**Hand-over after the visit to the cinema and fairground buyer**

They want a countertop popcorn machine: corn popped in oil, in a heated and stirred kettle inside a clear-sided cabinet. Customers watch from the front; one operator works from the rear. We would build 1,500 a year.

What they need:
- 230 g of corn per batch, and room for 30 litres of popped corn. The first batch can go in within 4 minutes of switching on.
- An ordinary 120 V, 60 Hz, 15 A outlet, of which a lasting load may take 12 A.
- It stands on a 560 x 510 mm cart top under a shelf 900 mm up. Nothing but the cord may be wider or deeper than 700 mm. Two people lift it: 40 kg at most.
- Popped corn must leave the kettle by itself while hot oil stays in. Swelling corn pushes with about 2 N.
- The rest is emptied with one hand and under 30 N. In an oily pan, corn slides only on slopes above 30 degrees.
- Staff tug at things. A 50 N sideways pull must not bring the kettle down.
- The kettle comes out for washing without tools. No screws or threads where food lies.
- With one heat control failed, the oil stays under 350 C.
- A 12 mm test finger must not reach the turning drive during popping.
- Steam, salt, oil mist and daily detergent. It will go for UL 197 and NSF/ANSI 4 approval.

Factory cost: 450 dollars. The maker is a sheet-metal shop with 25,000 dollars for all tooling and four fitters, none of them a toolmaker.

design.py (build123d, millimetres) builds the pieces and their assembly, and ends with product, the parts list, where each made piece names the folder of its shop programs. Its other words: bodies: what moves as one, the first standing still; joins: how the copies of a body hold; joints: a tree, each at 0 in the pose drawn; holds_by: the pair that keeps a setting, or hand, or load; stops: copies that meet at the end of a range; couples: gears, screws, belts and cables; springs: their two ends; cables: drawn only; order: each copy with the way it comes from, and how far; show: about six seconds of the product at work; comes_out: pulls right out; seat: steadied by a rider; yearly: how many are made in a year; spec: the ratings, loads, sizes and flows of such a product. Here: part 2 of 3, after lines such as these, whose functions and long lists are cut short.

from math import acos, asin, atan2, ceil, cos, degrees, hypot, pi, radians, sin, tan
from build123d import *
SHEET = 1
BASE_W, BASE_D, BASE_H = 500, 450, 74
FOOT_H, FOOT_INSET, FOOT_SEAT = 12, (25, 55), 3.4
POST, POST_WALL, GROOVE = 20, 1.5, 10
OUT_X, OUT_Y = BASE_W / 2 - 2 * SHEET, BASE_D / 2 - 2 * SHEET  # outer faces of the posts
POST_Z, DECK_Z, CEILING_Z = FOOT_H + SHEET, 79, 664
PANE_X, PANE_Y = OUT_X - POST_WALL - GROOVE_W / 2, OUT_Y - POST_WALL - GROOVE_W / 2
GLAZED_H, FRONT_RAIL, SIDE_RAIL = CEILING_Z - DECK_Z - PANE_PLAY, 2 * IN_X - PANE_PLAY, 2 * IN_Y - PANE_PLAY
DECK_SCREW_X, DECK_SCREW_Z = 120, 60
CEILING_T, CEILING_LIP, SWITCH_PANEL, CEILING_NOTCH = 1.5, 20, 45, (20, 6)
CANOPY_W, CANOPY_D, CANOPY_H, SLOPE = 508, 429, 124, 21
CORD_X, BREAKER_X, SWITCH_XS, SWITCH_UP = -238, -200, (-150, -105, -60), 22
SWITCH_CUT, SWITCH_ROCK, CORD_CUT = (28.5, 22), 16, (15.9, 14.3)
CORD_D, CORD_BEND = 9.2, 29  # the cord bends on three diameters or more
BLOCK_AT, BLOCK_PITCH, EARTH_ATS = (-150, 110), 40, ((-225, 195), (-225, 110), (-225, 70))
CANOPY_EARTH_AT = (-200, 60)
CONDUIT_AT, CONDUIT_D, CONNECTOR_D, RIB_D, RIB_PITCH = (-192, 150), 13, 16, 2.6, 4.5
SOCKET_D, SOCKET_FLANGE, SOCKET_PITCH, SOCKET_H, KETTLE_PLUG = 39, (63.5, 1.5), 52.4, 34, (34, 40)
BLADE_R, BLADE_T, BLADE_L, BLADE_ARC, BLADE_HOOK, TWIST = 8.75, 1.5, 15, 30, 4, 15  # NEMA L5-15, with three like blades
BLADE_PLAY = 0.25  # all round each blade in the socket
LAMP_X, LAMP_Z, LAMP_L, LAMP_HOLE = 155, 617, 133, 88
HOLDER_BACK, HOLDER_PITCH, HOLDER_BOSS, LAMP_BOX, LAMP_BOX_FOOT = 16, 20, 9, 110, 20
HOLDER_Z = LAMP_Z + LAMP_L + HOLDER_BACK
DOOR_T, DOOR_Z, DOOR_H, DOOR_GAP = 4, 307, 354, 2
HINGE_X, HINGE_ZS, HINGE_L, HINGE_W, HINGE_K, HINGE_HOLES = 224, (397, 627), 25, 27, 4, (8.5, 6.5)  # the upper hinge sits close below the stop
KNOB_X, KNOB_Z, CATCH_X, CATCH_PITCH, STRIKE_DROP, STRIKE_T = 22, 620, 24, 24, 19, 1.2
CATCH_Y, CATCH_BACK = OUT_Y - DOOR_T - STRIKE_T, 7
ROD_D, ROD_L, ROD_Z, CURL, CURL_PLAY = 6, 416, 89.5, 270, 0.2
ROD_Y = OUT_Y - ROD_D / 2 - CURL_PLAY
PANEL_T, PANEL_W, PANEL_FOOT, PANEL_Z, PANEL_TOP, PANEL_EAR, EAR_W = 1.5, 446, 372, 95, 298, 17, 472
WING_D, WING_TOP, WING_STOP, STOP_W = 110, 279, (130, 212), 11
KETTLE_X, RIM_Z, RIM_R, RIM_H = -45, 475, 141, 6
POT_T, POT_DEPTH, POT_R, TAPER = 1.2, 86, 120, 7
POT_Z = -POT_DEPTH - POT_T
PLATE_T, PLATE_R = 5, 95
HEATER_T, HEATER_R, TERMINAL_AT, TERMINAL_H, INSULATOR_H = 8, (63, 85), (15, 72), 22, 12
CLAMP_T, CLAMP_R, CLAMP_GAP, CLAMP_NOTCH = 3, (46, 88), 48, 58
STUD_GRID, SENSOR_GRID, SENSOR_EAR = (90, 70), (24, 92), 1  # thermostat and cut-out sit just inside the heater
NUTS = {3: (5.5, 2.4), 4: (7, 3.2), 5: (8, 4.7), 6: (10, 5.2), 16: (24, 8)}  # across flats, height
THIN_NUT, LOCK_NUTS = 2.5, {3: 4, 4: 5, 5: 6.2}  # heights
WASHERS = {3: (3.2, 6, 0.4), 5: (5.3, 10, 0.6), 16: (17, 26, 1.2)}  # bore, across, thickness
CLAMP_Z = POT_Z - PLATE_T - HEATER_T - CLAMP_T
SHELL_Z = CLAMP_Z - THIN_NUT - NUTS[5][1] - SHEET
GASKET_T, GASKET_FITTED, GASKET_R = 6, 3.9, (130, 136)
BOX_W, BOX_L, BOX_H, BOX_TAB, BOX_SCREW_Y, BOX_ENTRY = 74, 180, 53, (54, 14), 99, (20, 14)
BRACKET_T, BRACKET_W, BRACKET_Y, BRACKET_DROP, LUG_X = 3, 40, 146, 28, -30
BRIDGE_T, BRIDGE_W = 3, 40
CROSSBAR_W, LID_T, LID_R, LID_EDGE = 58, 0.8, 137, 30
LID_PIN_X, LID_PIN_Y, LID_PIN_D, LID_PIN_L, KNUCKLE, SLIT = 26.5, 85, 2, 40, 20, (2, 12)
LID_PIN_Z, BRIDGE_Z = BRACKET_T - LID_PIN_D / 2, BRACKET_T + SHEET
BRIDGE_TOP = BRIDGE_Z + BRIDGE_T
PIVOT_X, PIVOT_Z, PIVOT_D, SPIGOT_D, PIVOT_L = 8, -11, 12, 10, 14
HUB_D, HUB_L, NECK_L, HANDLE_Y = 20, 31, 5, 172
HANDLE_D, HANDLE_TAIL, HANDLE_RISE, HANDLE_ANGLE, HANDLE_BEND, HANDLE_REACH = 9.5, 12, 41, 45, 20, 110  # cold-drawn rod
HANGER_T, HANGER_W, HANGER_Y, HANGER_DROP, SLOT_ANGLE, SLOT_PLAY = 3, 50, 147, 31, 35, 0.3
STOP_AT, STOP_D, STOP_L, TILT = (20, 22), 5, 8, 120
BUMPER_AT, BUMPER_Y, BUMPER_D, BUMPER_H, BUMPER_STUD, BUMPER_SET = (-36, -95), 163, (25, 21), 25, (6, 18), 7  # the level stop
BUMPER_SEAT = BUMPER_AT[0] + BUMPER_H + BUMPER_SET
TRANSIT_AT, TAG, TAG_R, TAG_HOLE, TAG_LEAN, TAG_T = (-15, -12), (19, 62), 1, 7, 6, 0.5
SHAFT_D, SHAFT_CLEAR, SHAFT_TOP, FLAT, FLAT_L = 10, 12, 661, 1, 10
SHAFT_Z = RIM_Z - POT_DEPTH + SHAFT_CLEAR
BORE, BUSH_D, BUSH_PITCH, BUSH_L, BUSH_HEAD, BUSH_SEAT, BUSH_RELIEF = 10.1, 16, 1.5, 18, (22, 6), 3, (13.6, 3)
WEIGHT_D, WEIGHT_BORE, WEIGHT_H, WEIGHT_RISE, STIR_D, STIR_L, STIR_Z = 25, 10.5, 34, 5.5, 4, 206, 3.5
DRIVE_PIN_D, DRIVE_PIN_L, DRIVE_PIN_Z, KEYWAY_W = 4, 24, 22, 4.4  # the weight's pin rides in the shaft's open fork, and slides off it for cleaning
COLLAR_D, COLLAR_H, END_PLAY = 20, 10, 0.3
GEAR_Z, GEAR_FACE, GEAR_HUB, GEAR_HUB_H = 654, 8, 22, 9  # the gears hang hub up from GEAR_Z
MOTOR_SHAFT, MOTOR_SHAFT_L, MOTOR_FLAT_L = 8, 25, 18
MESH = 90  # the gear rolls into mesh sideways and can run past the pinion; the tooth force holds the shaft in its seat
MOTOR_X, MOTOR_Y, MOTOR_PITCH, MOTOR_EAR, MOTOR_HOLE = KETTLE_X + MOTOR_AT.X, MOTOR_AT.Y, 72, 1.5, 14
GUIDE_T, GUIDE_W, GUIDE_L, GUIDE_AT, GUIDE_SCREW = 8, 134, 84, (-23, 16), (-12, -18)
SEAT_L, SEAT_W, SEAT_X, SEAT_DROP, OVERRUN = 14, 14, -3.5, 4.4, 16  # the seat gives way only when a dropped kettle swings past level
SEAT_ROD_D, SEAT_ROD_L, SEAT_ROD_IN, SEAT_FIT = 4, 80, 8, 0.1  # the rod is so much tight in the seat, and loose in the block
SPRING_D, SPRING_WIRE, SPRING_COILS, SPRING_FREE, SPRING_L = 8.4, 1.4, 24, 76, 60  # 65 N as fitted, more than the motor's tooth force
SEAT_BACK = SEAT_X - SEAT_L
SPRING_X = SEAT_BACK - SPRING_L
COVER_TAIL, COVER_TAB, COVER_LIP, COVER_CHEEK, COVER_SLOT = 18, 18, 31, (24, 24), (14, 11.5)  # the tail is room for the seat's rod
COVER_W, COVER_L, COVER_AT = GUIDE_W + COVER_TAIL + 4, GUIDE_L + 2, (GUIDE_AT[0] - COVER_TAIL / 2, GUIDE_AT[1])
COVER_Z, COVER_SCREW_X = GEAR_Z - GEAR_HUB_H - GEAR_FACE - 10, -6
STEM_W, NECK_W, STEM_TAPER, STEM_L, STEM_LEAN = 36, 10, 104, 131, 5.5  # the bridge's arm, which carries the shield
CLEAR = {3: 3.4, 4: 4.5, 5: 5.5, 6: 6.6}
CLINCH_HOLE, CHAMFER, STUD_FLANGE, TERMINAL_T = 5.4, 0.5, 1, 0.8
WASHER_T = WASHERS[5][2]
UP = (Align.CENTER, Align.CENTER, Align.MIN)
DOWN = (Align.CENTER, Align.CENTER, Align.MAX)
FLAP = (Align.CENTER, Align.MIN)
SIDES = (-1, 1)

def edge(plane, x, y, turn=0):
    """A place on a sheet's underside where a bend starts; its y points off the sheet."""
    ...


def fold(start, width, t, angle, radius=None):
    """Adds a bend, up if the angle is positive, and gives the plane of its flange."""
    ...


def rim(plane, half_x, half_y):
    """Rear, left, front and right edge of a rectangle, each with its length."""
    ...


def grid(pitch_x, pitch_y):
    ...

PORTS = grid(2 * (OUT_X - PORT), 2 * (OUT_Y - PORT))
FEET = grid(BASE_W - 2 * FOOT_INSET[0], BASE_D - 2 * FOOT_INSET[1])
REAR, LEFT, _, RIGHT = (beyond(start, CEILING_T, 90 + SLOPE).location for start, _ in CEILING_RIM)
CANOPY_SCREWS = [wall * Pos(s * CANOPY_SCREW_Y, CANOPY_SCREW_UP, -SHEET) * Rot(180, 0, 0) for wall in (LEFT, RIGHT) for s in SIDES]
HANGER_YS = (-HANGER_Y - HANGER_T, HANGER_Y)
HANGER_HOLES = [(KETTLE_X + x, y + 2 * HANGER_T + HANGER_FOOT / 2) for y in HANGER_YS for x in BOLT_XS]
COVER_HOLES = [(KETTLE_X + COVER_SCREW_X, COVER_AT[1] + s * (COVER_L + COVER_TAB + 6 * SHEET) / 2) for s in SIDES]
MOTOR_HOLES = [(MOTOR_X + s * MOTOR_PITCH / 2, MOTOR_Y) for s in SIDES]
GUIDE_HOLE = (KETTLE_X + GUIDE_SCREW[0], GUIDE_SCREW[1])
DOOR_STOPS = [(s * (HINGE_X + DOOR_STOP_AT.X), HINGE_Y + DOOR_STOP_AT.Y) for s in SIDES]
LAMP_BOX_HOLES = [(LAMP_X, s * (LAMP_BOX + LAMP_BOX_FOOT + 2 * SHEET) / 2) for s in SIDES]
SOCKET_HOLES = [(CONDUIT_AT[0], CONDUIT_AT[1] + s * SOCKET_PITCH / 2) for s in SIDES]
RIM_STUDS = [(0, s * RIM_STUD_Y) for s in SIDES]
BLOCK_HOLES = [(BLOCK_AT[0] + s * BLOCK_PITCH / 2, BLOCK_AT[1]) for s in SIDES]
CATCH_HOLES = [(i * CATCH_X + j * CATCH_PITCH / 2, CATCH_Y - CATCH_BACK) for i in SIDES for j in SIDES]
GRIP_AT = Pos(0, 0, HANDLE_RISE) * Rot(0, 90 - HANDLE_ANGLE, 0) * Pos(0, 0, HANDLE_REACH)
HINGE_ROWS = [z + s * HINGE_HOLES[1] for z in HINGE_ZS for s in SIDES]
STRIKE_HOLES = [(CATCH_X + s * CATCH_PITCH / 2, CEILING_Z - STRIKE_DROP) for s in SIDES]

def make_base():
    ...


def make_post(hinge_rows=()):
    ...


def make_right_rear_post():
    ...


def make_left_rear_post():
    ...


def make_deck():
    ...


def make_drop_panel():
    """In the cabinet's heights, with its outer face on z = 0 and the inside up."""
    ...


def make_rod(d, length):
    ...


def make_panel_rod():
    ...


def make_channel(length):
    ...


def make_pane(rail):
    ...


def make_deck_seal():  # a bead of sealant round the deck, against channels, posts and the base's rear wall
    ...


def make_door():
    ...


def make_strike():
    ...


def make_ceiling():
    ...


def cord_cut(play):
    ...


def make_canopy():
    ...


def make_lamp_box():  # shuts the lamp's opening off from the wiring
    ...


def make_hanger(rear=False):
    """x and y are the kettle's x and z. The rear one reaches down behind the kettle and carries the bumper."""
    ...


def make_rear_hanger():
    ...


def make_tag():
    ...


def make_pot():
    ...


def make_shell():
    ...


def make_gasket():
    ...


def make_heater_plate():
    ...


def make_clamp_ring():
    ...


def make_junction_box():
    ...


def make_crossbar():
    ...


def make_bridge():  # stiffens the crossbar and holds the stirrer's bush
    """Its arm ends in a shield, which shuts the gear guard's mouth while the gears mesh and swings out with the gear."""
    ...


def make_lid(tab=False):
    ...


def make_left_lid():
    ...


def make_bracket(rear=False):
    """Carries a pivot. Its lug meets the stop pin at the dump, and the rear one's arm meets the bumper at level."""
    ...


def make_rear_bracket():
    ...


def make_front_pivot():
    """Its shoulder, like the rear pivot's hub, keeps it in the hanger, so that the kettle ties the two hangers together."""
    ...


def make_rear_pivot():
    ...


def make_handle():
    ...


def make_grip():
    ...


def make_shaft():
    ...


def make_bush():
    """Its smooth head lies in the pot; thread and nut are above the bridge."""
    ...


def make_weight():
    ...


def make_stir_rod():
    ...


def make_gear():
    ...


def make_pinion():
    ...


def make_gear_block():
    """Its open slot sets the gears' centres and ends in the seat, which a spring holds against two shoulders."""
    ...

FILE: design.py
def make_seat():
    """Bears the shaft's top against the tooth force, right above the gear."""
    with BuildPart() as seat:
        with BuildSketch():
            with Locations((SEAT_X - SEAT_L / 2, 0)):
                Rectangle(SEAT_L, SEAT_W)
            Circle((SHAFT_D + SLOT_PLAY) / 2, mode=Mode.SUBTRACT)
        extrude(amount=GUIDE_T / 2, both=True)
        with Locations(Pos(SEAT_BACK, 0) * Rot(0, -90, 0)):
            Hole((SEAT_ROD_D - SEAT_FIT) / 2, SEAT_ROD_IN)
    return seat.part


def make_seat_rod():
    return make_rod(SEAT_ROD_D, SEAT_ROD_L)


def make_seat_spring():
    with BuildPart() as spring:
        Cylinder(SPRING_D / 2, SPRING_L, align=UP)
        Hole(SPRING_D / 2 - SPRING_WIRE)
    return spring.part


def make_gear_guard():
    """Encloses the gears. The gear swings out through the mouth in its right side, which the bridge's shield shuts."""
    t, wall_h = SHEET, CEILING_Z - COVER_Z - 4 * SHEET
    floor = Plane.XY.shift_origin((*COVER_AT, 0))
    rear, left, front, right = (start for start, _ in rim(floor, COVER_W / 2, COVER_L / 2))
    with BuildPart() as guard:
        with BuildSketch():
            with Locations(COVER_AT):
                Rectangle(COVER_W, COVER_L)
            with Locations((COVER_W / 2, 0)):
                SlotCenterToCenter(COVER_W, COVER_SLOT[0], mode=Mode.SUBTRACT)
            SlotCenterToCenter(2 * OVERRUN, COVER_SLOT[1], mode=Mode.SUBTRACT)  # behind the shaft it is narrower than a finger
        extrude(amount=t)
        for start, width in ((left, COVER_L), (edge(right, (COVER_LIP - COVER_L) / 2, 0), COVER_LIP)):
            wall = fold(start, width, t, 90)
            with BuildSketch(wall):
                Rectangle(width, wall_h, align=FLAP)
            extrude(amount=t)
        with BuildSketch(fold(edge(wall, COVER_LIP / 2, t + COVER_CHEEK[0] / 2, -90), COVER_CHEEK[0], t, 90)):  # the lip turns in beside the shield
            Rectangle(*COVER_CHEEK, align=FLAP)
        extrude(amount=t)
        for s, start in ((1, rear), (-1, front)):
            wall = fold(start, COVER_W, t, 90)
            with BuildSketch(wall):
                Rectangle(COVER_W, wall_h, align=FLAP)
            extrude(amount=t)
            with BuildSketch(fold(edge(wall, 0, wall_h), COVER_W, t, -90)) as tab:
                Rectangle(COVER_W, COVER_TAB, align=FLAP)
                fillet(tab.vertices().group_by(Axis.Y)[-1], 3)
                with Locations((s * (COVER_SCREW_X - COVER_AT[0]), COVER_TAB / 2)):
                    Circle(CLEAR[4] / 2, mode=Mode.SUBTRACT)
            extrude(amount=t)
    return guard.part


# Bought parts
HEADS = {"ISO7380": {3: (5.7, 1.65), 5: (9.5, 2.75)}, "ISO7045": {4: (8, 3.1), 5: (9.5, 3.7)}}


def make_screw(kind, d, length):
    across, high = HEADS[kind][d]
    with BuildPart() as screw:
        Cylinder(across / 2, high, align=UP)
        fillet(screw.edges().group_by(Axis.Z)[-1], high * (0.85 if kind == "ISO7380" else 0.55))
        with BuildSketch(Plane.XY.offset(high)):
            if kind == "ISO7380":
                RegularPolygon(0.3 * d, 6, major_radius=False)
            else:
                Rectangle(d, d / 5)
                Rectangle(d / 5, d)
        extrude(amount=-high / 2, mode=Mode.SUBTRACT)
        Cylinder(d / 2, length, align=DOWN)
    return screw.part


def make_set_screw(d, length):
    with BuildPart() as screw:
        Cylinder(d / 2, length, align=DOWN)
        chamfer(screw.edges().group_by(Axis.Z)[0], 0.6)
        with BuildSketch():
            RegularPolygon(d / 4, 6, major_radius=False)
        extrude(amount=-2, mode=Mode.SUBTRACT)
    return screw.part


def make_nut(d, kind="plain"):
    flats, high = NUTS[d]
    high = {"thin": THIN_NUT, "dome": 0.8 * d}.get(kind, high)
    with BuildPart() as nut:
        with BuildSketch():
            RegularPolygon(flats / 2, 6, major_radius=False)
        extrude(amount=high)
        if kind in ("dome", "lock"):
            Cylinder(0.475 * flats, 2 * d if kind == "dome" else LOCK_NUTS[d], align=UP)
            fillet(nut.edges().group_by(Axis.Z)[-1], (0.45 if kind == "dome" else 0.08) * flats)
        Cylinder(d / 2, (1.2 if kind == "dome" else 2) * d, align=UP, mode=Mode.SUBTRACT)
    return nut.part


def make_thumb_nut():
    with BuildPart() as nut:
        Cylinder(10 / 2, 6.5, align=UP)
        with Locations((0, 0, 6.5)):
            Cylinder(20 / 2, 5, align=UP)
        Hole(5 / 2)
    return nut.part


def make_clinch_nut():
    with BuildPart() as nut:
        Cylinder(7.9 / 2, 2, align=UP)
        Cylinder(CLINCH_HOLE / 2, 0.9, align=DOWN)
        Hole(4 / 2)
    return nut.part


def make_washer(d):
    bore, across, thick = WASHERS[d]
    with BuildPart() as washer:
        Cylinder(across / 2, thick, align=UP)
        Hole(bore / 2)
    return washer.part


def make_stud(length):
    with BuildPart() as stud:
        Cylinder(6.5 / 2, STUD_FLANGE, align=UP)
        Cylinder(5 / 2, length, align=UP)
    return stud.part


def make_pin(d, length):
    with BuildPart() as pin:
        Cylinder(d / 2, length, align=UP)
        chamfer(pin.edges().group_by(Axis.Z)[-1], 0.3)
    return pin.part


def make_collar():
    with BuildPart() as collar:
        Cylinder(COLLAR_D / 2, COLLAR_H, align=UP)
        Hole(SHAFT_D / 2)
        with Locations(Pos(0, 0, COLLAR_H / 2) * Rot(0, 90, 0)):
            Cylinder(5 / 2, COLLAR_D, align=UP, mode=Mode.SUBTRACT)
    return collar.part


def make_foot():
    with BuildPart() as foot:
        Cone(21 / 2, 25 / 2, FOOT_H, align=DOWN)
        fillet(foot.edges().group_by(Axis.Z)[0], 1)
        with Locations(Pos(0, 0, -FOOT_H) * Rot(180, 0, 0)):
            CounterBoreHole(5.3 / 2, 11 / 2, FOOT_H - FOOT_SEAT)
    return foot.part


def make_bumper_stud():
    with BuildPart() as stud:
        Cylinder(BUMPER_STUD[0] / 2, BUMPER_STUD[1], align=UP)
        Cylinder(BUMPER_D[0] / 2 - 1, 2, align=DOWN)
    return stud.part


def make_bumper():
    with BuildPart() as bumper:
        Cone(BUMPER_D[1] / 2, BUMPER_D[0] / 2, BUMPER_H, align=DOWN)
        fillet(bumper.edges().group_by(Axis.Z)[0], 1.5)
        add(make_bumper_stud(), mode=Mode.SUBTRACT)
    return bumper.part


def make_leaf(fixed):
    side, third = 1 if fixed else -1, HINGE_L / 3
    with BuildPart() as leaf:
        with Locations((side * (HINGE_W + HINGE_K + 0.4) / 4, 0)):
            Box((HINGE_W - HINGE_K - 0.4) / 2, HINGE_L, SHEET, align=UP)
        for y in (-third, third) if fixed else (0,):
            wide = third if fixed else third - 0.2
            with Locations((side * HINGE_K / 2, y)):
                Box(HINGE_K, wide, SHEET, align=UP)
            with Locations((0, y, HINGE_K / 2)):
                Cylinder(HINGE_K / 2, wide, rotation=(90, 0, 0))
        with Locations((0, 0, HINGE_K / 2)):
            Cylinder(0.95 if fixed else 1, HINGE_L, rotation=(90, 0, 0), mode=Mode.ADD if fixed else Mode.SUBTRACT)
        with Locations([(side * HINGE_HOLES[0], s * HINGE_HOLES[1]) for s in SIDES]):
            Hole(3.2 / 2)
    return leaf.part


def make_knob():
    with BuildPart() as knob:
        with Locations((0, 0, 8)):
            Sphere(10)
        split(bisect_by=Plane.XY)
        Cylinder(5 / 2, 10, align=UP, mode=Mode.SUBTRACT)
    return knob.part

def make_catch():
    with BuildPart() as catch:
        with Locations((0, -CATCH_BACK)):
            Box(32, 12, 3, align=DOWN)
            Box(15, 2 * CATCH_BACK, 13, align=DOWN)
            with GridLocations(CATCH_PITCH, 1, 2, 1):
                Hole(3.5 / 2)
    return catch.part


def make_heater():
    with BuildPart() as heater:
        with BuildSketch():
            Circle(HEATER_R[1])
            Circle(HEATER_R[0], mode=Mode.SUBTRACT)
        extrude(amount=HEATER_T)
        with Locations([(s * TERMINAL_AT[0], TERMINAL_AT[1]) for s in SIDES]):
            Cylinder(9 / 2, INSULATOR_H, align=DOWN)
            Cylinder(8 / 2, INSULATOR_H + 2 * NUTS[4][1] + TERMINAL_T, align=DOWN)  # the lead's lug between two nuts
            Cylinder(4 / 2, TERMINAL_H, align=DOWN)
    return heater.part


def make_thermostat():
    with BuildPart() as stat:
        with BuildSketch():
            SlotOverall(32, 8)
            Circle(9.7)
            with GridLocations(SENSOR_GRID[0], 1, 2, 1):
                Circle(CLEAR[3] / 2, mode=Mode.SUBTRACT)
        extrude(amount=SENSOR_EAR)
        Cylinder(15 / 2, 13, align=UP)
        with GridLocations(12, 1, 2, 1):
            Box(0.8, 6.3, 22, align=UP)
    return stat.part

def make_ring_terminal():
    with BuildPart() as lug:
        with BuildSketch():
            Circle(10 / 2)
            Rectangle(14, 4, align=(Align.MIN, Align.CENTER))
            Circle(5.3 / 2, mode=Mode.SUBTRACT)
        extrude(amount=TERMINAL_T)
        with Locations((11.5, 0, 2.1)):
            Cylinder(2.1, 5, rotation=(0, 90, 0))
    return lug.part


def make_connector():
    with BuildPart() as connector:
        with BuildSketch():
            RegularPolygon(19 / 2, 6, major_radius=False)
        extrude(amount=3)
        Cylinder(CONNECTOR_D / 2, 9, align=UP)
        Cylinder(CONNECTOR_D / 2, 8, align=DOWN)
        Hole(CONDUIT_D / 2)
    return connector.part


def make_locknut():
    with BuildPart() as nut:
        with BuildSketch():
            RegularPolygon(19 / 2, 6, major_radius=False)
            Circle(CONNECTOR_D / 2, mode=Mode.SUBTRACT)
        extrude(amount=3)
    return nut.part


def blades(start, end, low, high, play=0):
    """Adds the three blades of the twist lock between two angles and heights, or with play cuts their slots."""
    with BuildSketch(Plane.XY.offset(low - play), mode=Mode.PRIVATE) as arcs, PolarLocations(0, 3):
        SlotArc(Edge.make_circle(BLADE_R, start_angle=start, end_angle=end), BLADE_T + 2 * play)
    extrude(arcs.sketch, high - low + 2 * play, mode=Mode.SUBTRACT if play else Mode.ADD)


def make_kettle_socket():  # NEMA L5-15R
    with BuildPart() as socket:
        Cylinder(SOCKET_FLANGE[0] / 2, SOCKET_FLANGE[1], align=UP)
        Cylinder(SOCKET_D / 2, SOCKET_H, align=UP)
        with GridLocations(1, SOCKET_PITCH, 1, 2):
            Hole(CLEAR[4] / 2)
        blades(0, TWIST + BLADE_ARC, 0, BLADE_L, BLADE_PLAY)
        blades(TWIST, 2 * TWIST + BLADE_ARC, BLADE_L - BLADE_HOOK, BLADE_L, BLADE_PLAY)
    return socket.part


def make_kettle_plug():  # NEMA L5-15P
    with BuildPart() as plug:
        Cylinder(KETTLE_PLUG[0] / 2, KETTLE_PLUG[1], align=DOWN)
        fillet(plug.edges().group_by(Axis.Z)[0], 4)
        with Locations((0, 0, -KETTLE_PLUG[1])):
            Cylinder(CONNECTOR_D / 2, KETTLE_PLUG[1] - 12, align=UP, mode=Mode.SUBTRACT)  # M16 x 1.5
        blades(TWIST, TWIST + BLADE_ARC, 0, BLADE_L)
        blades(TWIST, 2 * TWIST + BLADE_ARC, BLADE_L - BLADE_HOOK, BLADE_L)
    return plug.part


def make_motor():
    with BuildPart() as motor:
        Cylinder(60 / 2, 60, align=UP)
        fillet(motor.edges().group_by(Axis.Z)[-1], 2)
        with BuildSketch():
            SlotOverall(MOTOR_PITCH + 12, 12)
            with GridLocations(MOTOR_PITCH, 1, 2, 1):
                Circle(4.2 / 2, mode=Mode.SUBTRACT)
        extrude(amount=MOTOR_EAR)
        with Locations((0, 31, 45)):
            Box(14, 6, 10)  # outlet of the leads
        Cylinder(MOTOR_SHAFT / 2 + 0.05, 20, align=UP, mode=Mode.SUBTRACT)
    return motor.part


def make_motor_shaft():
    with BuildPart() as shaft:
        with Locations((0, 0, -MOTOR_SHAFT_L)):
            Cylinder(MOTOR_SHAFT / 2, MOTOR_SHAFT_L + 19.5, align=UP)
            with Locations((MOTOR_SHAFT / 2, 0)):
                Box(2 * FLAT, MOTOR_SHAFT, MOTOR_FLAT_L, align=UP, mode=Mode.SUBTRACT)
    return shaft.part


def make_lamp():  # BR30 with an E26 cap
    with BuildPart() as lamp:
        with BuildSketch(Plane.XZ):
            with BuildLine():
                RadiusArc((0, 0), (43, 10), -97)
                RadiusArc((43, 10), (47, 22), -11)
                RadiusArc((47, 22), (19, 80), -140)
                Polyline((19, 80), (18, 102), (13.1, 108), (13.1, LAMP_L), (0, LAMP_L), (0, 0))
            make_face()
        revolve(axis=Axis.Z)
    return lamp.part


def make_lamp_holder():
    with BuildPart() as holder:
        Cylinder(38 / 2, HOLDER_BACK + 24, align=DOWN)
        Cylinder(HOLDER_BOSS / 2, 4, align=UP)  # the leads leave through it
        with Locations((0, 0, -HOLDER_BACK)):
            Cylinder(26.2 / 2, 24, align=DOWN, mode=Mode.SUBTRACT)  # E26
        with GridLocations(1, HOLDER_PITCH, 1, 2):
            Cylinder(4 / 2, 11, align=DOWN, mode=Mode.SUBTRACT)
    return holder.part


def make_terminal_block():
    with BuildPart() as block:
        Box(BLOCK_PITCH + 10, 24, 3, align=UP)
        Box(BLOCK_PITCH - 10, 24, 14, align=UP)
        with GridLocations(BLOCK_PITCH, 1, 2, 1):
            Hole(CLEAR[3] / 2)
    return block.part


def make_switch():
    long, wide = SWITCH_CUT
    with BuildPart() as housing:
        Box(31, 25, 2.2, align=UP)
        Box(long - 0.3, wide - 0.3, 17, align=DOWN)
        with BuildSketch(Plane.XZ):  # snap wedges
            Polygon((long / 2 - 0.2, -CEILING_T), (long / 2 - 0.2, -11), (long / 2 + 0.55, -CEILING_T - 0.3), align=None)
            mirror(about=Plane.YZ)
        extrude(amount=5, both=True)
        with Locations((0, 0, -5.6)):
            Box(long - 2.3, wide - 1.7, 10, align=UP, mode=Mode.SUBTRACT)
        with Locations((0, 0, 1.1)):
            Cylinder(0.65, wide - 0.8, rotation=(90, 0, 0), mode=Mode.SUBTRACT)
        with Locations((0, 0, -17), (10, 0, -17)):
            Box(0.8, 6.3, 9, align=DOWN)
    return housing.part


def make_rocker():
    r = SWITCH_CUT[0] / 2 - 1.3
    with BuildPart() as rocker:
        with BuildSketch(Plane.XZ):
            Circle(r)
            Polygon((0, 1.4), (-r, 3.2), (-r, -2), (r, -2), (r, 3.2), align=None, mode=Mode.INTERSECT)
        extrude(amount=SWITCH_CUT[1] / 2 - 1, both=True)
        Cylinder(0.6, SWITCH_CUT[1] - 0.9, rotation=(90, 0, 0))
    return rocker.part


def make_strain_relief():
    with BuildPart() as bush:
        Cylinder(18.9 / 2, 8, align=UP)
        extrude(cord_cut(0.1), -12)
        with Locations((0, 0, -CEILING_T - 0.1)):
            Cone(7, 8.4, 6, align=DOWN)
        Hole(CORD_D / 2)
    return bush.part


def make_plug():  # NEMA 5-15P
    with BuildPart() as plug:
        for z, size in ((0, (26, 27, 8)), (26, (17, 15, 6))):
            with BuildSketch(Plane.XY.offset(z)):
                RectangleRounded(*size)
        loft()
        Cylinder(6, 40, align=UP)
    return plug.part


def make_plug_pins():
    with BuildPart() as pins:
        with Locations((0, 5.2)), GridLocations(12.7, 1, 2, 1):
            Box(1.52, 6.35, 17.5, align=DOWN)
        with Locations((0, -6.7)):
            Cylinder(4.75 / 2, 20.6, align=DOWN)
    return pins.part


# Places
X_UP, Y_UP, Y_DOWN, FLIP = Rot(0, 90, 0), Rot(-90, 0, 0), Rot(90, 0, 0), Rot(180, 0, 0)
KETTLE = Pos(KETTLE_X, 0, RIM_Z)
STIRRER = Pos(KETTLE_X, 0) * Rot(0, 0, MESH)
PINION = Pos(MOTOR_X, MOTOR_Y) * Rot(0, 0, MESH)
SEAT = Pos(KETTLE_X, 0, CEILING_Z - SEAT_DROP)
CEILING, LOFT_Z = Pos(0, 0, CEILING_Z), CEILING_Z + CEILING_T
PIVOT = Vector(KETTLE_X + PIVOT_X, 0, RIM_Z + PIVOT_Z)
FLOOR_Z = RIM_Z - POT_DEPTH
GASKET_Z = -POT_T - GASKET_FITTED - (GASKET_T - GASKET_FITTED) * SHEET / (SHEET + POT_T)  # drawn free; pot and shell squeeze it 35 %
COLLAR_ZS = (RIM_Z + BRACKET_T - BUSH_HEAD[1] - END_PLAY - COLLAR_H, RIM_Z + BRACKET_T + BUSH_L)
BUMPER = KETTLE * Pos(BUMPER_SEAT, BUMPER_Y, BUMPER_AT[1]) * X_UP
SOCKET = Pos(*CONDUIT_AT, CEILING_Z - SOCKET_FLANGE[1])
HINGES = {s: [Pos(s * HINGE_X, OUT_Y, z) * Y_UP * Rot(0, 0, 90 - s * 90) for z in HINGE_ZS] for s in SIDES}
SWITCHES = [CEILING * REAR * Pos(x, SWITCH_UP) * FLIP for x in (BREAKER_X, *SWITCH_XS)]
INLET = CEILING * REAR * Pos(CORD_X, SWITCH_UP) * FLIP
CONNECTORS = [SOCKET * Pos(0, 0, -KETTLE_PLUG[1]) * FLIP, KETTLE * Pos(-BOX_W / 2, BOX_ENTRY[0], SHELL_Z - BOX_H + BOX_ENTRY[1]) * Rot(0, -90, 0)]
SENSORS = [KETTLE * Pos(0, s * SENSOR_GRID[1] / 2, POT_Z - PLATE_T) * FLIP for s in SIDES]
EARTH_STUDS = [*(Pos(*at, LOFT_Z) for at in EARTH_ATS), CEILING * Pos(*CANOPY_EARTH_AT, CANOPY_H - SHEET) * FLIP]
POT_EARTH = KETTLE * Pos(0, 0, POT_Z) * FLIP * Rot(0, 0, 180)  # its terminal lies between two steel nuts, clear of the aluminium
EARTHS = [at * Pos(0, 0, STUD_FLANGE) for at in EARTH_STUDS] + [POT_EARTH * Pos(0, 0, STUD_FLANGE + NUTS[5][1])]
TRANSIT = KETTLE * Pos(TRANSIT_AT[0], HANGER_YS[0] - NUTS[5][1], TRANSIT_AT[1]) * Y_DOWN
PLUG = Pos(-346, 228, 13.5) * Rot(0, 0, -30) * Y_UP * Rot(0, 0, 180)

if __name__ == "__main__":
    m3x5, m3x8, m3x10, m5x12 = (make_screw("ISO7380", *size) for size in ((3, 5), (3, 8), (3, 10), (5, 12)))
    m4x6, m4x10, m4x20, pan_m5x12 = (make_screw("ISO7045", *size) for size in ((4, 6), (4, 10), (4, 20), (5, 12)))
    m3_lock, m4_lock, m5_lock = (make_nut(d, "lock") for d in (3, 4, 5))
    m5_nut, m5_dome, m5_washer, clinch_nut = make_nut(5), make_nut(5, "dome"), make_washer(5), make_clinch_nut()
    earth_stud, rim_stud, pot_stud = make_stud(12), make_stud(16), make_stud(30)
    post, door, pane = make_post(), make_door(), make_pane(SIDE_RAIL)
    upright, front_channel, side_channel = make_channel(GLAZED_H), make_channel(FRONT_RAIL), make_channel(SIDE_RAIL)
    post_leaf, door_leaf, switch, rocker = make_leaf(True), make_leaf(False), make_switch(), make_rocker()
    middle = DECK_Z + GLAZED_H / 2
    rails = [Pos(0, 0, DECK_Z) * Y_DOWN, Pos(0, 0, DECK_Z + GLAZED_H) * Y_UP]
    post_screws = [Pos(s * (HINGE_X + HINGE_HOLES[0]), OUT_Y, z) * Y_UP for s in SIDES for z in HINGE_ROWS]
    door_screws = [Pos(s * (HINGE_X - HINGE_HOLES[0]), OUT_Y, z) * Y_UP for s in SIDES for z in HINGE_ROWS]
    strike_screws = [Pos(s * x, OUT_Y, z) * Y_UP for s in SIDES for x, z in STRIKE_HOLES]
    pot_studs = [KETTLE * Pos(*at) for at in grid(*STUD_GRID)]
    rim_studs = [KETTLE * Pos(*at) for at in RIM_STUDS]
    deck_screws = [Pos(s * DECK_SCREW_X, BASE_D / 2, DECK_SCREW_Z) * Y_UP for s in SIDES]
    box_screws = [KETTLE * Pos(0, s * BOX_SCREW_Y, SHELL_Z - SHEET) * FLIP for s in SIDES]
    sensor_screws = [KETTLE * Pos(*at, POT_Z - PLATE_T - SENSOR_EAR) * FLIP for at in grid(*SENSOR_GRID)]
    pinion_at, gear_at = (at * Pos(0, 0, GEAR_Z) * FLIP for at in (PINION, STIRRER))
    assembly = Compound(children=[
        Pos(0, 0, FOOT_H) * make_base(),  # Base-1
        *[Pos(*at, FOOT_H) * make_foot() for at in FEET],  # Foot
        *[Pos(*at, CEILING_Z) * make_foot() for at in DOOR_STOPS],  # Foot
        *[Pos(*at, FOOT_H - FOOT_SEAT) * FLIP * pan_m5x12 for at in FEET],  # Foot screw
        *[Pos(*at, CEILING_Z - FOOT_SEAT) * FLIP * pan_m5x12 for at in DOOR_STOPS],  # Foot screw
        *[Pos(*at, POST_Z) * m5_lock for at in FEET],  # Foot nut
        *[Pos(*at, LOFT_Z) * m5_lock for at in DOOR_STOPS],  # Foot nut
        Pos(-OUT_X, -OUT_Y, POST_Z) * post,  # Front post-1
        Pos(OUT_X, -OUT_Y, POST_Z) * Rot(0, 0, 90) * post,  # Front post-2
        Pos(-OUT_X, OUT_Y, CEILING_Z) * FLIP * make_left_rear_post(),  # Left rear post-1
        Pos(OUT_X, OUT_Y, POST_Z) * Rot(0, 0, 180) * make_right_rear_post(),  # Right rear post-1
        *[Pos(*at, FOOT_H) * FLIP * m5x12 for at in PORTS],  # Post screw
        *[Pos(*at, LOFT_Z) * m5x12 for at in PORTS],  # Post screw
        Pos(0, 0, DECK_Z) * make_deck(),  # Deck-1
        *[at * m4x6 for at in deck_screws],  # Deck screw
        *[at * Pos(0, 0, -2 * SHEET) * FLIP * clinch_nut for at in deck_screws],  # Deck nut
        Pos(0, OUT_Y + PANEL_T) * Y_DOWN * make_drop_panel(),  # Drop panel-1
        Pos(0, ROD_Y, ROD_Z) * X_UP * make_panel_rod(),  # Panel rod-1
        *[Pos(s * (FRONT_RAIL / 2 + GROOVE), -PANE_Y, middle) * Rot(0, 0, s * 90) * upright for s in SIDES],  # Post channel
        *[Pos(x, y, middle) * Rot(0, 0, 180 * (y > 0)) * upright for x, y in grid(2 * PANE_X, SIDE_RAIL + 2 * GROOVE)],  # Post channel
        *[Pos(0, -PANE_Y) * Rot(0, 0, 90) * at * front_channel for at in rails],  # Front channel
        *[Pos(s * PANE_X, 0) * at * side_channel for at in rails for s in SIDES],  # Side channel
        Pos(0, -PANE_Y, middle) * make_pane(FRONT_RAIL),  # Front pane-1
        *[Pos(s * PANE_X, 0, middle) * Rot(0, 0, 90) * pane for s in SIDES],  # Side pane
        Pos(0, 0, DECK_Z) * make_deck_seal(),  # Deck seal-1
        Pos(0, OUT_Y - DOOR_T) * Rot(0, 0, 180) * Y_DOWN * door,  # Door-1
        Pos(0, OUT_Y) * Y_DOWN * door,  # Door-2
        *[at * post_leaf for s in SIDES for at in HINGES[s]],  # Hinge post leaf
        *[at * door_leaf for s in SIDES for at in HINGES[s]],  # Hinge door leaf
        *[at * Pos(0, 0, SHEET) * m3x8 for at in post_screws],  # Hinge screw
        *[at * Pos(0, 0, -POST_WALL) * FLIP * m3_lock for at in post_screws],  # Hinge nut
        *[at * Pos(0, 0, SHEET) * m3x10 for at in door_screws],  # Door screw
        *[at * m3x10 for at in strike_screws],  # Door screw
        *[at * Pos(0, 0, -DOOR_T) * FLIP * m3_lock for at in door_screws],  # Door nut
        *[at * Pos(0, 0, -DOOR_T - STRIKE_T) * FLIP * m3_lock for at in strike_screws],  # Door nut
        *[Pos(s * CATCH_X, OUT_Y - DOOR_T, CEILING_Z - STRIKE_DROP) * Y_DOWN * make_strike() for s in SIDES],  # Strike
        *[Pos(s * KNOB_X, OUT_Y, KNOB_Z) * Y_UP * make_knob() for s in SIDES],  # Knob
        *[Pos(s * KNOB_X, OUT_Y - DOOR_T, KNOB_Z) * Y_DOWN * m5x12 for s in SIDES],  # Knob screw
        CEILING * make_ceiling(),  # Ceiling-1
        CEILING * make_canopy(),  # Canopy-1
        *[CEILING * at * m4x6 for at in CANOPY_SCREWS],  # Canopy screw
        *[CEILING * at * Pos(0, 0, -SHEET - CEILING_T) * FLIP * clinch_nut for at in CANOPY_SCREWS],  # Canopy nut
        *[Pos(s * CATCH_X, CATCH_Y, CEILING_Z) * make_catch() for s in SIDES],  # Magnetic catch
        *[Pos(*at, CEILING_Z - 3) * FLIP * m3x10 for at in CATCH_HOLES],  # Ceiling screw
        *[Pos(*at, CEILING_Z) * FLIP * m3x10 for at in BLOCK_HOLES],  # Ceiling screw
        *[Pos(*at, LOFT_Z) * m3_lock for at in CATCH_HOLES],  # Ceiling nut
        *[Pos(*at, LOFT_Z + 3) * m3_lock for at in BLOCK_HOLES],  # Ceiling nut
        Pos(*BLOCK_AT, LOFT_Z) * make_terminal_block(),  # Terminal block-1
        SWITCHES[0] * switch,  # Breaker-1
        SWITCHES[0] * Pos(0, 0, 1.1) * Rot(0, SWITCH_ROCK / 2, 0) * rocker,  # Breaker rocker-1
        *[at * switch for at in SWITCHES[1:]],  # Switch
        *[at * Pos(0, 0, 1.1) * Rot(0, -SWITCH_ROCK / 2, 0) * rocker for at in SWITCHES[1:]],  # Switch rocker
        INLET * make_strain_relief(),  # Strain relief-1
        PLUG * make_plug(),  # Plug-1
        PLUG * make_plug_pins(),  # Plug pins-1
        *[at * earth_stud for at in EARTH_STUDS],  # Earth stud
        POT_EARTH * rim_stud,  # Pot earth stud-1
        POT_EARTH * Pos(0, 0, STUD_FLANGE) * m5_nut,  # Back nut-1
        *[at * make_ring_terminal() for at in EARTHS],  # Earth terminal
        *[at * Pos(0, 0, TERMINAL_T) * m5_washer for at in EARTHS],  # Earth washer
        *[at * Pos(0, 0, TERMINAL_T + WASHER_T) * m5_nut for at in EARTHS],  # Earth nut
        *[at * make_connector() for at in CONNECTORS],  # Conduit connector
        CONNECTORS[1] * Pos(0, 0, -SHEET) * FLIP * make_locknut(),  # Conduit locknut-1
        SOCKET * make_kettle_socket(),  # Kettle socket-1
        SOCKET * make_kettle_plug(),  # Kettle plug-1
        *[Pos(*at, CEILING_Z - SOCKET_FLANGE[1]) * FLIP * m4x10 for at in SOCKET_HOLES],  # Socket screw
        *[Pos(*at, LOFT_Z) * m4_lock for at in SOCKET_HOLES],  # Socket nut
        Pos(LAMP_X, 0, HOLDER_Z) * make_lamp_box(),  # Lamp box-1
        Pos(LAMP_X, 0, HOLDER_Z) * make_lamp_holder(),  # Lamp holder-1
        Pos(LAMP_X, 0, LAMP_Z) * make_lamp(),  # Lamp-1
        *[Pos(LAMP_X, s * HOLDER_PITCH / 2, HOLDER_Z + SHEET) * m4x10 for s in SIDES],  # Holder screw

        *[Pos(*at, CEILING_Z) * FLIP * m4x10 for at in LAMP_BOX_HOLES],  # Lamp box screw
        *[Pos(*at, LOFT_Z + SHEET) * m4_lock for at in LAMP_BOX_HOLES],  # Lamp box nut
        Pos(MOTOR_X, MOTOR_Y, LOFT_Z) * make_motor(),  # Motor-1
        PINION * Pos(0, 0, LOFT_Z) * make_motor_shaft(),  # Motor shaft-1
        Pos(KETTLE_X, 0, CEILING_Z - GUIDE_T) * make_gear_block(),  # Gear block-1
        Pos(*GUIDE_HOLE, CEILING_Z - GUIDE_T) * FLIP * m4x20,  # Block screw-1
        Pos(*GUIDE_HOLE, LOFT_Z) * m4_lock,  # Block nut-1
        SEAT * make_seat(),  # Seat-1
        SEAT * Pos(SEAT_BACK + SEAT_ROD_IN - SEAT_ROD_L / 2, 0) * X_UP * make_seat_rod(),  # Seat rod-1
        SEAT * Pos(SPRING_X, 0) * X_UP * make_seat_spring(),  # Seat spring-1

        *[Pos(*at, CEILING_Z - GUIDE_T) * FLIP * m4x20 for at in MOTOR_HOLES],  # Motor screw
        *[Pos(*at, LOFT_Z + MOTOR_EAR) * m4_lock for at in MOTOR_HOLES],  # Motor nut
        pinion_at * make_pinion(),  # Pinion-1
        gear_at * make_gear(),  # Gear-1
        *[at * Pos(d / 2 - FLAT + 6, 0, GEAR_HUB_H / 2) * X_UP * make_set_screw(5, 6) for at, d in ((pinion_at, MOTOR_SHAFT), (gear_at, SHAFT_D))],  # Gear screw
        Pos(KETTLE_X, 0, COVER_Z) * make_gear_guard(),  # Gear guard-1
        *[Pos(*at, CEILING_Z - SHEET) * FLIP * m4x10 for at in COVER_HOLES],  # Guard screw
        *[Pos(*at, LOFT_Z) * clinch_nut for at in COVER_HOLES],  # Guard nut
        KETTLE * Pos(0, HANGER_YS[0]) * Y_DOWN * make_hanger(),  # Hanger-1
        KETTLE * Pos(0, HANGER_YS[1]) * Y_DOWN * make_rear_hanger(),  # Rear hanger-1
        BUMPER * Pos(0, 0, -BUMPER_SET) * make_bumper(),  # Bumper-1
        BUMPER * Pos(0, 0, -BUMPER_SET) * make_bumper_stud(),  # Bumper stud-1
        *[BUMPER * at * make_nut(6) for at in (FLIP, Pos(0, 0, HANGER_T))],  # Bumper nut
        *[Pos(*at, CEILING_Z - HANGER_T) * FLIP * m5x12 for at in HANGER_HOLES],  # Hanger screw
        *[Pos(*at, LOFT_Z) * m5_lock for at in HANGER_HOLES],  # Hanger nut
        *[KETTLE * Pos(STOP_AT[0], s * (HANGER_Y + HANGER_T), STOP_AT[1]) * Rot(s * 90, 0, 0) * make_pin(STOP_D, STOP_L) for s in SIDES],  # Stop pin
        TRANSIT * Rot(0, 0, -TAG_LEAN) * make_tag(),  # Tag-1
        TRANSIT * FLIP * m5_nut,  # Transit nut-1
        TRANSIT * Pos(0, 0, TAG_T) * pan_m5x12,  # Transit screw-1
        KETTLE * make_pot(),  # Pot-1
        *[at * Pos(0, 0, POT_Z) * FLIP * pot_stud for at in pot_studs],  # Pot stud
        *[at * Pos(0, 0, BRACKET_T) * rim_stud for at in rim_studs],  # Rim stud
        KETTLE * Pos(0, 0, POT_Z - PLATE_T) * make_heater_plate(),  # Heater plate-1
        KETTLE * Pos(0, 0, CLAMP_Z + CLAMP_T) * make_heater(),  # Heater-1
        KETTLE * Pos(0, 0, CLAMP_Z) * make_clamp_ring(),  # Clamp ring-1
        *[at * Pos(0, 0, CLAMP_Z) * FLIP * make_nut(5, "thin") for at in pot_studs],  # Jam nut
        *[at * Pos(0, 0, CLAMP_Z - THIN_NUT) * FLIP * m5_nut for at in pot_studs],  # Clamp nut
        SENSORS[0] * make_thermostat(),  # Thermostat-1
        SENSORS[1] * make_thermostat(),  # Cut-out-1
        *[at * make_washer(3) for at in sensor_screws],  # Thermostat washer
        *[at * Pos(0, 0, WASHERS[3][2]) * m3x5 for at in sensor_screws],  # Thermostat screw
        KETTLE * Pos(0, 0, GASKET_Z) * make_gasket(),  # Gasket-1
        KETTLE * make_shell(),  # Shell-1
        *[at * Pos(0, 0, SHELL_Z) * FLIP * m5_washer for at in pot_studs],  # Shell washer
        *[at * Pos(0, 0, SHELL_Z - WASHER_T) * FLIP * m5_dome for at in pot_studs],  # Shell nut
        KETTLE * Pos(0, 0, SHELL_Z - BOX_H) * make_junction_box(),  # Junction box-1
        *[at * m4x6 for at in box_screws],  # Box screw
        *[at * Pos(0, 0, -2 * SHEET) * FLIP * clinch_nut for at in box_screws],  # Box nut
        KETTLE * Pos(0, 0, BRACKET_T) * make_crossbar(),  # Crossbar-1
        KETTLE * Rot(0, 0, 180) * make_left_lid(),  # Left lid-1
        KETTLE * make_lid(),  # Right lid-1
        *[KETTLE * Pos(x, y - LID_PIN_L / 2, LID_PIN_Z) * Y_UP * make_pin(LID_PIN_D, LID_PIN_L) for x, y in grid(2 * LID_PIN_X, 2 * LID_PIN_Y)],  # Lid pin
        KETTLE * Pos(0, 0, BRIDGE_Z) * make_bridge(),  # Bridge-1
        *[at * Pos(0, 0, BRIDGE_TOP) * make_thumb_nut() for at in rim_studs],  # Thumb nut
        KETTLE * make_bracket(),  # Front bracket-1
        KETTLE * make_rear_bracket(),  # Rear bracket-1
        Pos(PIVOT + (0, -BRACKET_Y)) * Y_DOWN * make_front_pivot(),  # Front pivot-1
        Pos(PIVOT + (0, BRACKET_Y)) * Y_UP * make_rear_pivot(),  # Rear pivot-1
        Pos(PIVOT + (0, HANDLE_Y)) * make_handle(),  # Handle-1
        Pos(PIVOT + (0, HANDLE_Y)) * GRIP_AT * make_grip(),  # Grip-1
        KETTLE * Pos(0, 0, BRACKET_T) * FLIP * make_bush(),  # Bush-1
        KETTLE * Pos(0, 0, BRIDGE_TOP) * make_washer(16),  # Bush washer-1
        KETTLE * Pos(0, 0, BRIDGE_TOP + WASHERS[16][2]) * make_nut(16),  # Bush nut-1
        STIRRER * Pos(0, 0, SHAFT_Z) * make_shaft(),  # Stirrer shaft-1
        *[STIRRER * Pos(0, 0, z) * make_collar() for z in COLLAR_ZS],  # Collar
        STIRRER * Pos(COLLAR_D / 2, 0, COLLAR_ZS[1] + COLLAR_H / 2) * X_UP * make_set_screw(5, 5),  # Collar screw-1
        STIRRER * Pos(0, 0, FLOOR_Z) * make_weight(),  # Weight-1
        STIRRER * Pos(-DRIVE_PIN_L / 2, 0, FLOOR_Z + DRIVE_PIN_Z) * X_UP * make_pin(DRIVE_PIN_D, DRIVE_PIN_L),  # Drive pin-1
        STIRRER * Pos(0, 0, FLOOR_Z + STIR_Z) * X_UP * make_stir_rod(),  # Stir rod-1
    ])


def copies(name, *numbers):
    return [f"{name}-{n}" for n in numbers or (1,)]


def every(name, count):
    return copies(name, *range(1, count + 1))


def made(folder, material="stainless steel 304", finish="stainless steel", **more):
    return {"folder": folder, "material": material, "finish": finish, **more}


def bought(name, material="stainless steel 304", finish="stainless steel", **more):
    return {"bought": name, "material": material, "finish": finish, **more}


def thread(male, d, pitch, start, end):
    return {"male": male, "d": d, "pitch": pitch, "from": start, "to": end}


def put(names, way=None, travel=30, **more):
    names = [names] if isinstance(names, str) else names
    return {"put": names, **({"from": list(way), "travel": travel} if way else {}), **more}


def hinge(name, on, moves, at, axis, **more):
    return {"name": name, "type": "hinge", "on": on, "moves": moves, "at": list(at), "axis": list(axis), **more}


def stop(joint, at, *between):
    return {"joint": joint, "at": at, "between": list(between)}


def lead(body, place, at, way):
    """A point of a cable and its direction there, given in a part's own coordinates."""
    return [body, list((place * Pos(at)).position), list((place * Pos(way)).position - place.position)]


def wire(colour, *points, d=2.6, cover="silicone"):
    return {"d": d, "finish": f"{colour} {cover}", "through": list(points)}


def hot_wire(colour, *points):
    return wire(colour, *points, cover="mica and glass braid on nickel wire, 450 C")


def conduit(down, side):
    """The way through the conduit, down or up, and a little to one side of its middle."""
    s = 1 if down else -1
    return [lead("frame", CONNECTORS[0], (side, 0, 12 - KETTLE_PLUG[1]), (0, 0, s)), lead("frame", CONNECTORS[0], (side, 0, 9), (0, 0, s)),
            lead("frame", Pos(-176, 146, 385), (side, 0, 0), (0.18 * s, -0.2 * s, -s)), lead("kettle", Pos(-166, 128, 351), (side, 0, 0), (0.35 * s, -0.7 * s, -0.6 * s)),
            lead("kettle", Pos(-137, 58, 333), (side, 0, 0), (0.55 * s, -0.8 * s, -0.2 * s)),
            lead("kettle", CONNECTORS[1], (0, side, 9), (0, 0, -s)), lead("kettle", CONNECTORS[1], (0, side, -10), (0, 0, -s))][::s]


def ribs(points):
    """The raised helix of the conduit's strip, along points of one body."""
    r, turns = (CONDUIT_D - RIB_D) / 2, []
    for (body, *start), (_, *end) in zip(points, points[1:]):
        a, u, b, v = map(Vector, start + end)
        pull = (b - a).length / 3
        span = Bezier(a, a + u.normalized() * pull, b - v.normalized() * pull, b)
        steps = 4 * round(span.length / RIB_PITCH)
        for k in range(steps):
            at, way = span @ (k / steps), span % (k / steps)
            turns.append(lead(body, Plane(at, way.cross(Vector(1, 1)), way).location * Rot(0, 0, 90 * k), (r, 0, 0), (0, 1, RIB_PITCH / (2 * pi * r))))
    return {"d": RIB_D, "finish": "zinc steel", "through": turns}


def bent(start, *moves):
    """Places along the cord, with z along it. Each move is a straight length, a roll about the cord, a bend, and the twist that opens it to a coil."""
    places = [start]
    for length, roll, angle, twist in moves:
        places.append(places[-1] * Pos(0, 0, length) * Rot(0, 0, roll))
        steps = ceil(angle / 15)
        for _ in range(steps):
            places.append(places[-1] * Pos(CORD_BEND, 0) * Rot(0, angle / steps, 0) * Pos(-CORD_BEND, 0) * Rot(0, 0, twist / steps))
    return places


def tab(k, x, s):
    """A tab of the breaker or a switch: s is 1 where the wire arrives, -1 where it leaves."""
    return lead("frame", SWITCHES[k], (x, 0, -26), (0, 0, s))


def pole(x, y, side, s):
    return lead("frame", Pos(*BLOCK_AT, LOFT_Z), (x, side * 12, y), (0, -side * s, 0))


ABOVE, BELOW, NORTH, SOUTH, EAST, WEST = (0, 0, 1), (0, 0, -1), (0, 1, 0), (0, -1, 0), (1, 0, 0), (-1, 0, 0)
LIVE, NEUTRAL = -8, 8
HANK = bent(PLUG * Pos(0, 0, 40), (1, 187.5, 175, 0), (23, -80.5, 3.5 * 360, 66), (26, -70, 35, 0), (27, -104, 101, 0))  # along the floor, round the coil, and up behind the post
CORD_BOW = bent(INLET * Pos(0, 0, 8), (1, 102, 111, 0), (1, -90, 11, 0))  # from the strain relief down past the left door
HEATER = KETTLE * Pos(0, TERMINAL_AT[1], CLAMP_Z + CLAMP_T - INSULATOR_H - NUTS[4][1])
UNDER_SHELL = KETTLE * Pos(0, 0, SHELL_Z)
MOTOR, HOLDER = Pos(MOTOR_X, MOTOR_Y, LOFT_Z), Pos(LAMP_X, 0, HOLDER_Z)
CORD_END = lead("frame", INLET, (0, 0, -16), BELOW)
CABLES = [
    {"d": CORD_D, "finish": "black rubber", "through": [
        *[lead("frame", at, (0, 0, 0), way) for places, way in ((HANK, ABOVE), (CORD_BOW[::-1], BELOW)) for at in places], CORD_END]},
    {"d": CONDUIT_D - RIB_D, "finish": "zinc steel", "through": conduit(True, 0)[1:-1]},  # flexible metal conduit
    ribs(conduit(True, 0)[1:3]), ribs(conduit(True, 0)[3:-1]),
    # Live: breaker, switch, load
    # The kettle's leads run from its plug through the conduit, whose glands take the pull
    wire("black", CORD_END, tab(0, 0, 1)),
    wire("white", CORD_END, pole(NEUTRAL, 10, 1, 1)),
    wire("green", CORD_END, lead("frame", EARTHS[0], (14, 0, 2.1), WEST)),
    wire("black", tab(0, 10, -1), pole(LIVE, 10, 1, 1)),
    *[wire("black", pole(LIVE + 3 * (k - 2), 5, 1, -1), tab(k, 0, 1)) for k in (1, 2, 3)],
    wire("red", tab(1, 10, -1), lead("frame", SOCKET, (5, 8, SOCKET_H), BELOW)),
    hot_wire("red", *conduit(True, 3), lead("kettle", UNDER_SHELL, (-8, -30, -28), SOUTH), lead("kettle", SENSORS[0], (-6, 0, 22), BELOW)),
    hot_wire("red", lead("kettle", SENSORS[0], (6, 0, 22), ABOVE), lead("kettle", UNDER_SHELL, (10, 0, -22), NORTH), lead("kettle", SENSORS[1], (6, 0, 22), BELOW)),
    hot_wire("red", lead("kettle", SENSORS[1], (-6, 0, 22), ABOVE), lead("kettle", UNDER_SHELL, (-14, 54, -16), NORTH), lead("kettle", HEATER, (-TERMINAL_AT[0], -4, 0), (0, 0.7, 0.7))),
    hot_wire("white", lead("kettle", HEATER, (TERMINAL_AT[0], -4, 0), (0, -0.7, -0.7)), lead("kettle", UNDER_SHELL, (12, 35, -34), (-0.6, -0.8, 0)), *conduit(False, -3)),
    wire("white", lead("frame", SOCKET, (5, -8, SOCKET_H), ABOVE), pole(NEUTRAL, 5, 1, 1)),
    hot_wire("green", lead("kettle", EARTHS[4], (14, 0, 2.1), EAST), lead("kettle", UNDER_SHELL, (-13, 0, 0), BELOW), lead("kettle", UNDER_SHELL, (-10, 12, -32), (0, 0.6, -0.8)),
             *conduit(False, 0)),
    wire("green", lead("frame", SOCKET, (-9, 0, SOCKET_H), ABOVE), lead("frame", SOCKET, (0, -28, SOCKET_H), (0, -0.6, -0.8)), lead("frame", EARTHS[1], (14, 0, 2.1), WEST)),
    wire("green", lead("frame", MOTOR, (0, 34, 42), NORTH), lead("frame", EARTHS[2], (14, 0, 2.1), WEST), d=2),
    wire("green", lead("frame", EARTHS[2], (14, 0, 2.1), EAST), lead("frame", MOTOR, (-70, -90, 40), SOUTH), lead("frame", MOTOR, (-50, -90, 90), NORTH),
         lead("frame", EARTHS[3], (14, 0, 2.1), WEST)),  # with slack to lift the canopy
    wire("black", tab(2, 10, -1), lead("frame", MOTOR, (3, 34, 45), SOUTH), d=2),
    wire("white", lead("frame", MOTOR, (-3, 34, 45), NORTH), pole(NEUTRAL, 10, -1, 1), d=2),
    wire("black", tab(3, 10, -1), lead("frame", HOLDER, (-62, 20, 8), EAST), lead("frame", HOLDER, (-2, 2, 4), (0.5, 0, -0.9)), d=2),
    wire("white", lead("frame", HOLDER, (-2, -2, 4), (-0.5, 0, 0.9)), lead("frame", HOLDER, (-62, 10, 8), WEST), lead("frame", MOTOR, (0, 60, 30), WEST), pole(NEUTRAL, 5, -1, 1), d=2),
]

STEM_GAP = Vector(LID_PIN_X - BRIDGE_W / 2, LID_PIN_Z - BRIDGE_Z - 2 * BRIDGE_T).rotate(Axis.Z, -STEM_LEAN).X - 2 * BRIDGE_T
LID_OPEN = 90 + STEM_LEAN + degrees(asin((STEM_GAP + LID_PIN_Z - LID_T) / (LID_R - LID_PIN_X)))
STOP_CORNER = (ROD_Y - OUT_Y + WING_D + 2 * PANEL_T, WING_STOP[1] - ROD_Z)
PANEL_OPEN = degrees(atan2(*STOP_CORNER) + asin((OUT_Y - POST_WALL - ROD_Y) / hypot(*STOP_CORNER)))
TRANSIT_OUT, LIFT_OFF = 6.5 * 360, 25  # tipped so far, the kettle lifts out of its slots
SLOT_WAY = Vector(1, 0).rotate(Axis.Y, -SLOT_ANGLE)
SET_WAY = STIRRER.x_axis.direction
LEFT_WAY, RIGHT_WAY = (at.z_axis.direction for at in CANOPY_SCREWS[::2])

PANEL_WAY, GRIP_WAY = INLET.z_axis.direction, Vector(1, 0).rotate(Axis.Y, -HANDLE_ANGLE)
ALUMINIUM = ("aluminium 6063-T6", "aluminium")
HINGE_UNIT, MOTOR_UNIT = "butt hinge 25 x 27 x 1, stainless steel", "synchronous gear motor 120 V 60 Hz, 14 W, 60 rpm, 0.8 N m, anticlockwise only, shaft 8 x 25"
SWITCH_UNIT, BREAKER_UNIT = "snap-in rocker switch, 1-pole, 125 V 16 A, for a 28.5 x 22 cut-out", "rocker circuit breaker (resettable fuse) 15 A, 125 V, cut-out 28.5 x 22"
PLUG_UNIT = "moulded mains plug NEMA 5-15P on 1.8 m of SJT 14/3 cord, 15 A"
BUMPER_UNIT = "silicone bumper with stud 25 x 25, M6 x 18, 45 Shore A, 200 C"
EARTH_SET = ("stud", "terminal", "washer", "nut")
GLAZING = {"Front pane-1": {"Post channel-1": WEST, "Post channel-2": EAST, "Front channel-1": BELOW, "Front channel-2": ABOVE},
           **{f"Side pane-{k}": {f"Post channel-{2 * k + 1}": SOUTH, f"Post channel-{2 * k + 2}": NORTH, f"Side channel-{k}": BELOW, f"Side channel-{k + 2}": ABOVE} for k in (1, 2)}}
DOOR_SETS = [copies("Door", k) + copies("Hinge door leaf", 2 * k - 1, 2 * k) + copies("Strike", k) + copies("Knob", k) + copies("Knob screw", k)
             + [f"{name}-{n}" for name in ("Door screw", "Door nut") for n in (*range(4 * k - 3, 4 * k + 1), 7 + 2 * k, 8 + 2 * k)] for k in (1, 2)]

product = {
    "name": "Countertop kettle popcorn machine",
    "yearly": 1500,

    "pieces": {
        "Base": made("base", "steel DC01", "#b8141e paint"),
        "Canopy": made("canopy", "steel DC01", "#b8141e paint"),
        "Front post": made("front_post", *ALUMINIUM),
        "Left rear post": made("left_rear_post", *ALUMINIUM),
        "Right rear post": made("right_rear_post", *ALUMINIUM),
        "Post channel": made("post_channel", "silicone", "light grey rubber"),
        "Front channel": made("front_channel", "silicone", "light grey rubber"),
        "Side channel": made("side_channel", "silicone", "dark grey rubber"),
        "Door": made("door", "acrylic", "clear"),
        "Tag": made("tag", "PET", "yellow plastic"),
        "Strike": made("strike", "stainless steel 430"),
        "Grip": made("grip", "silicone", "black rubber"),
        "Gear block": made("gear_block", "acetal (POM)", "white plastic"),
        "Seat": made("seat", "acetal (POM)", "white plastic"),
        "Heater plate": made("heater_plate", "aluminium 5052-H32", "aluminium"),
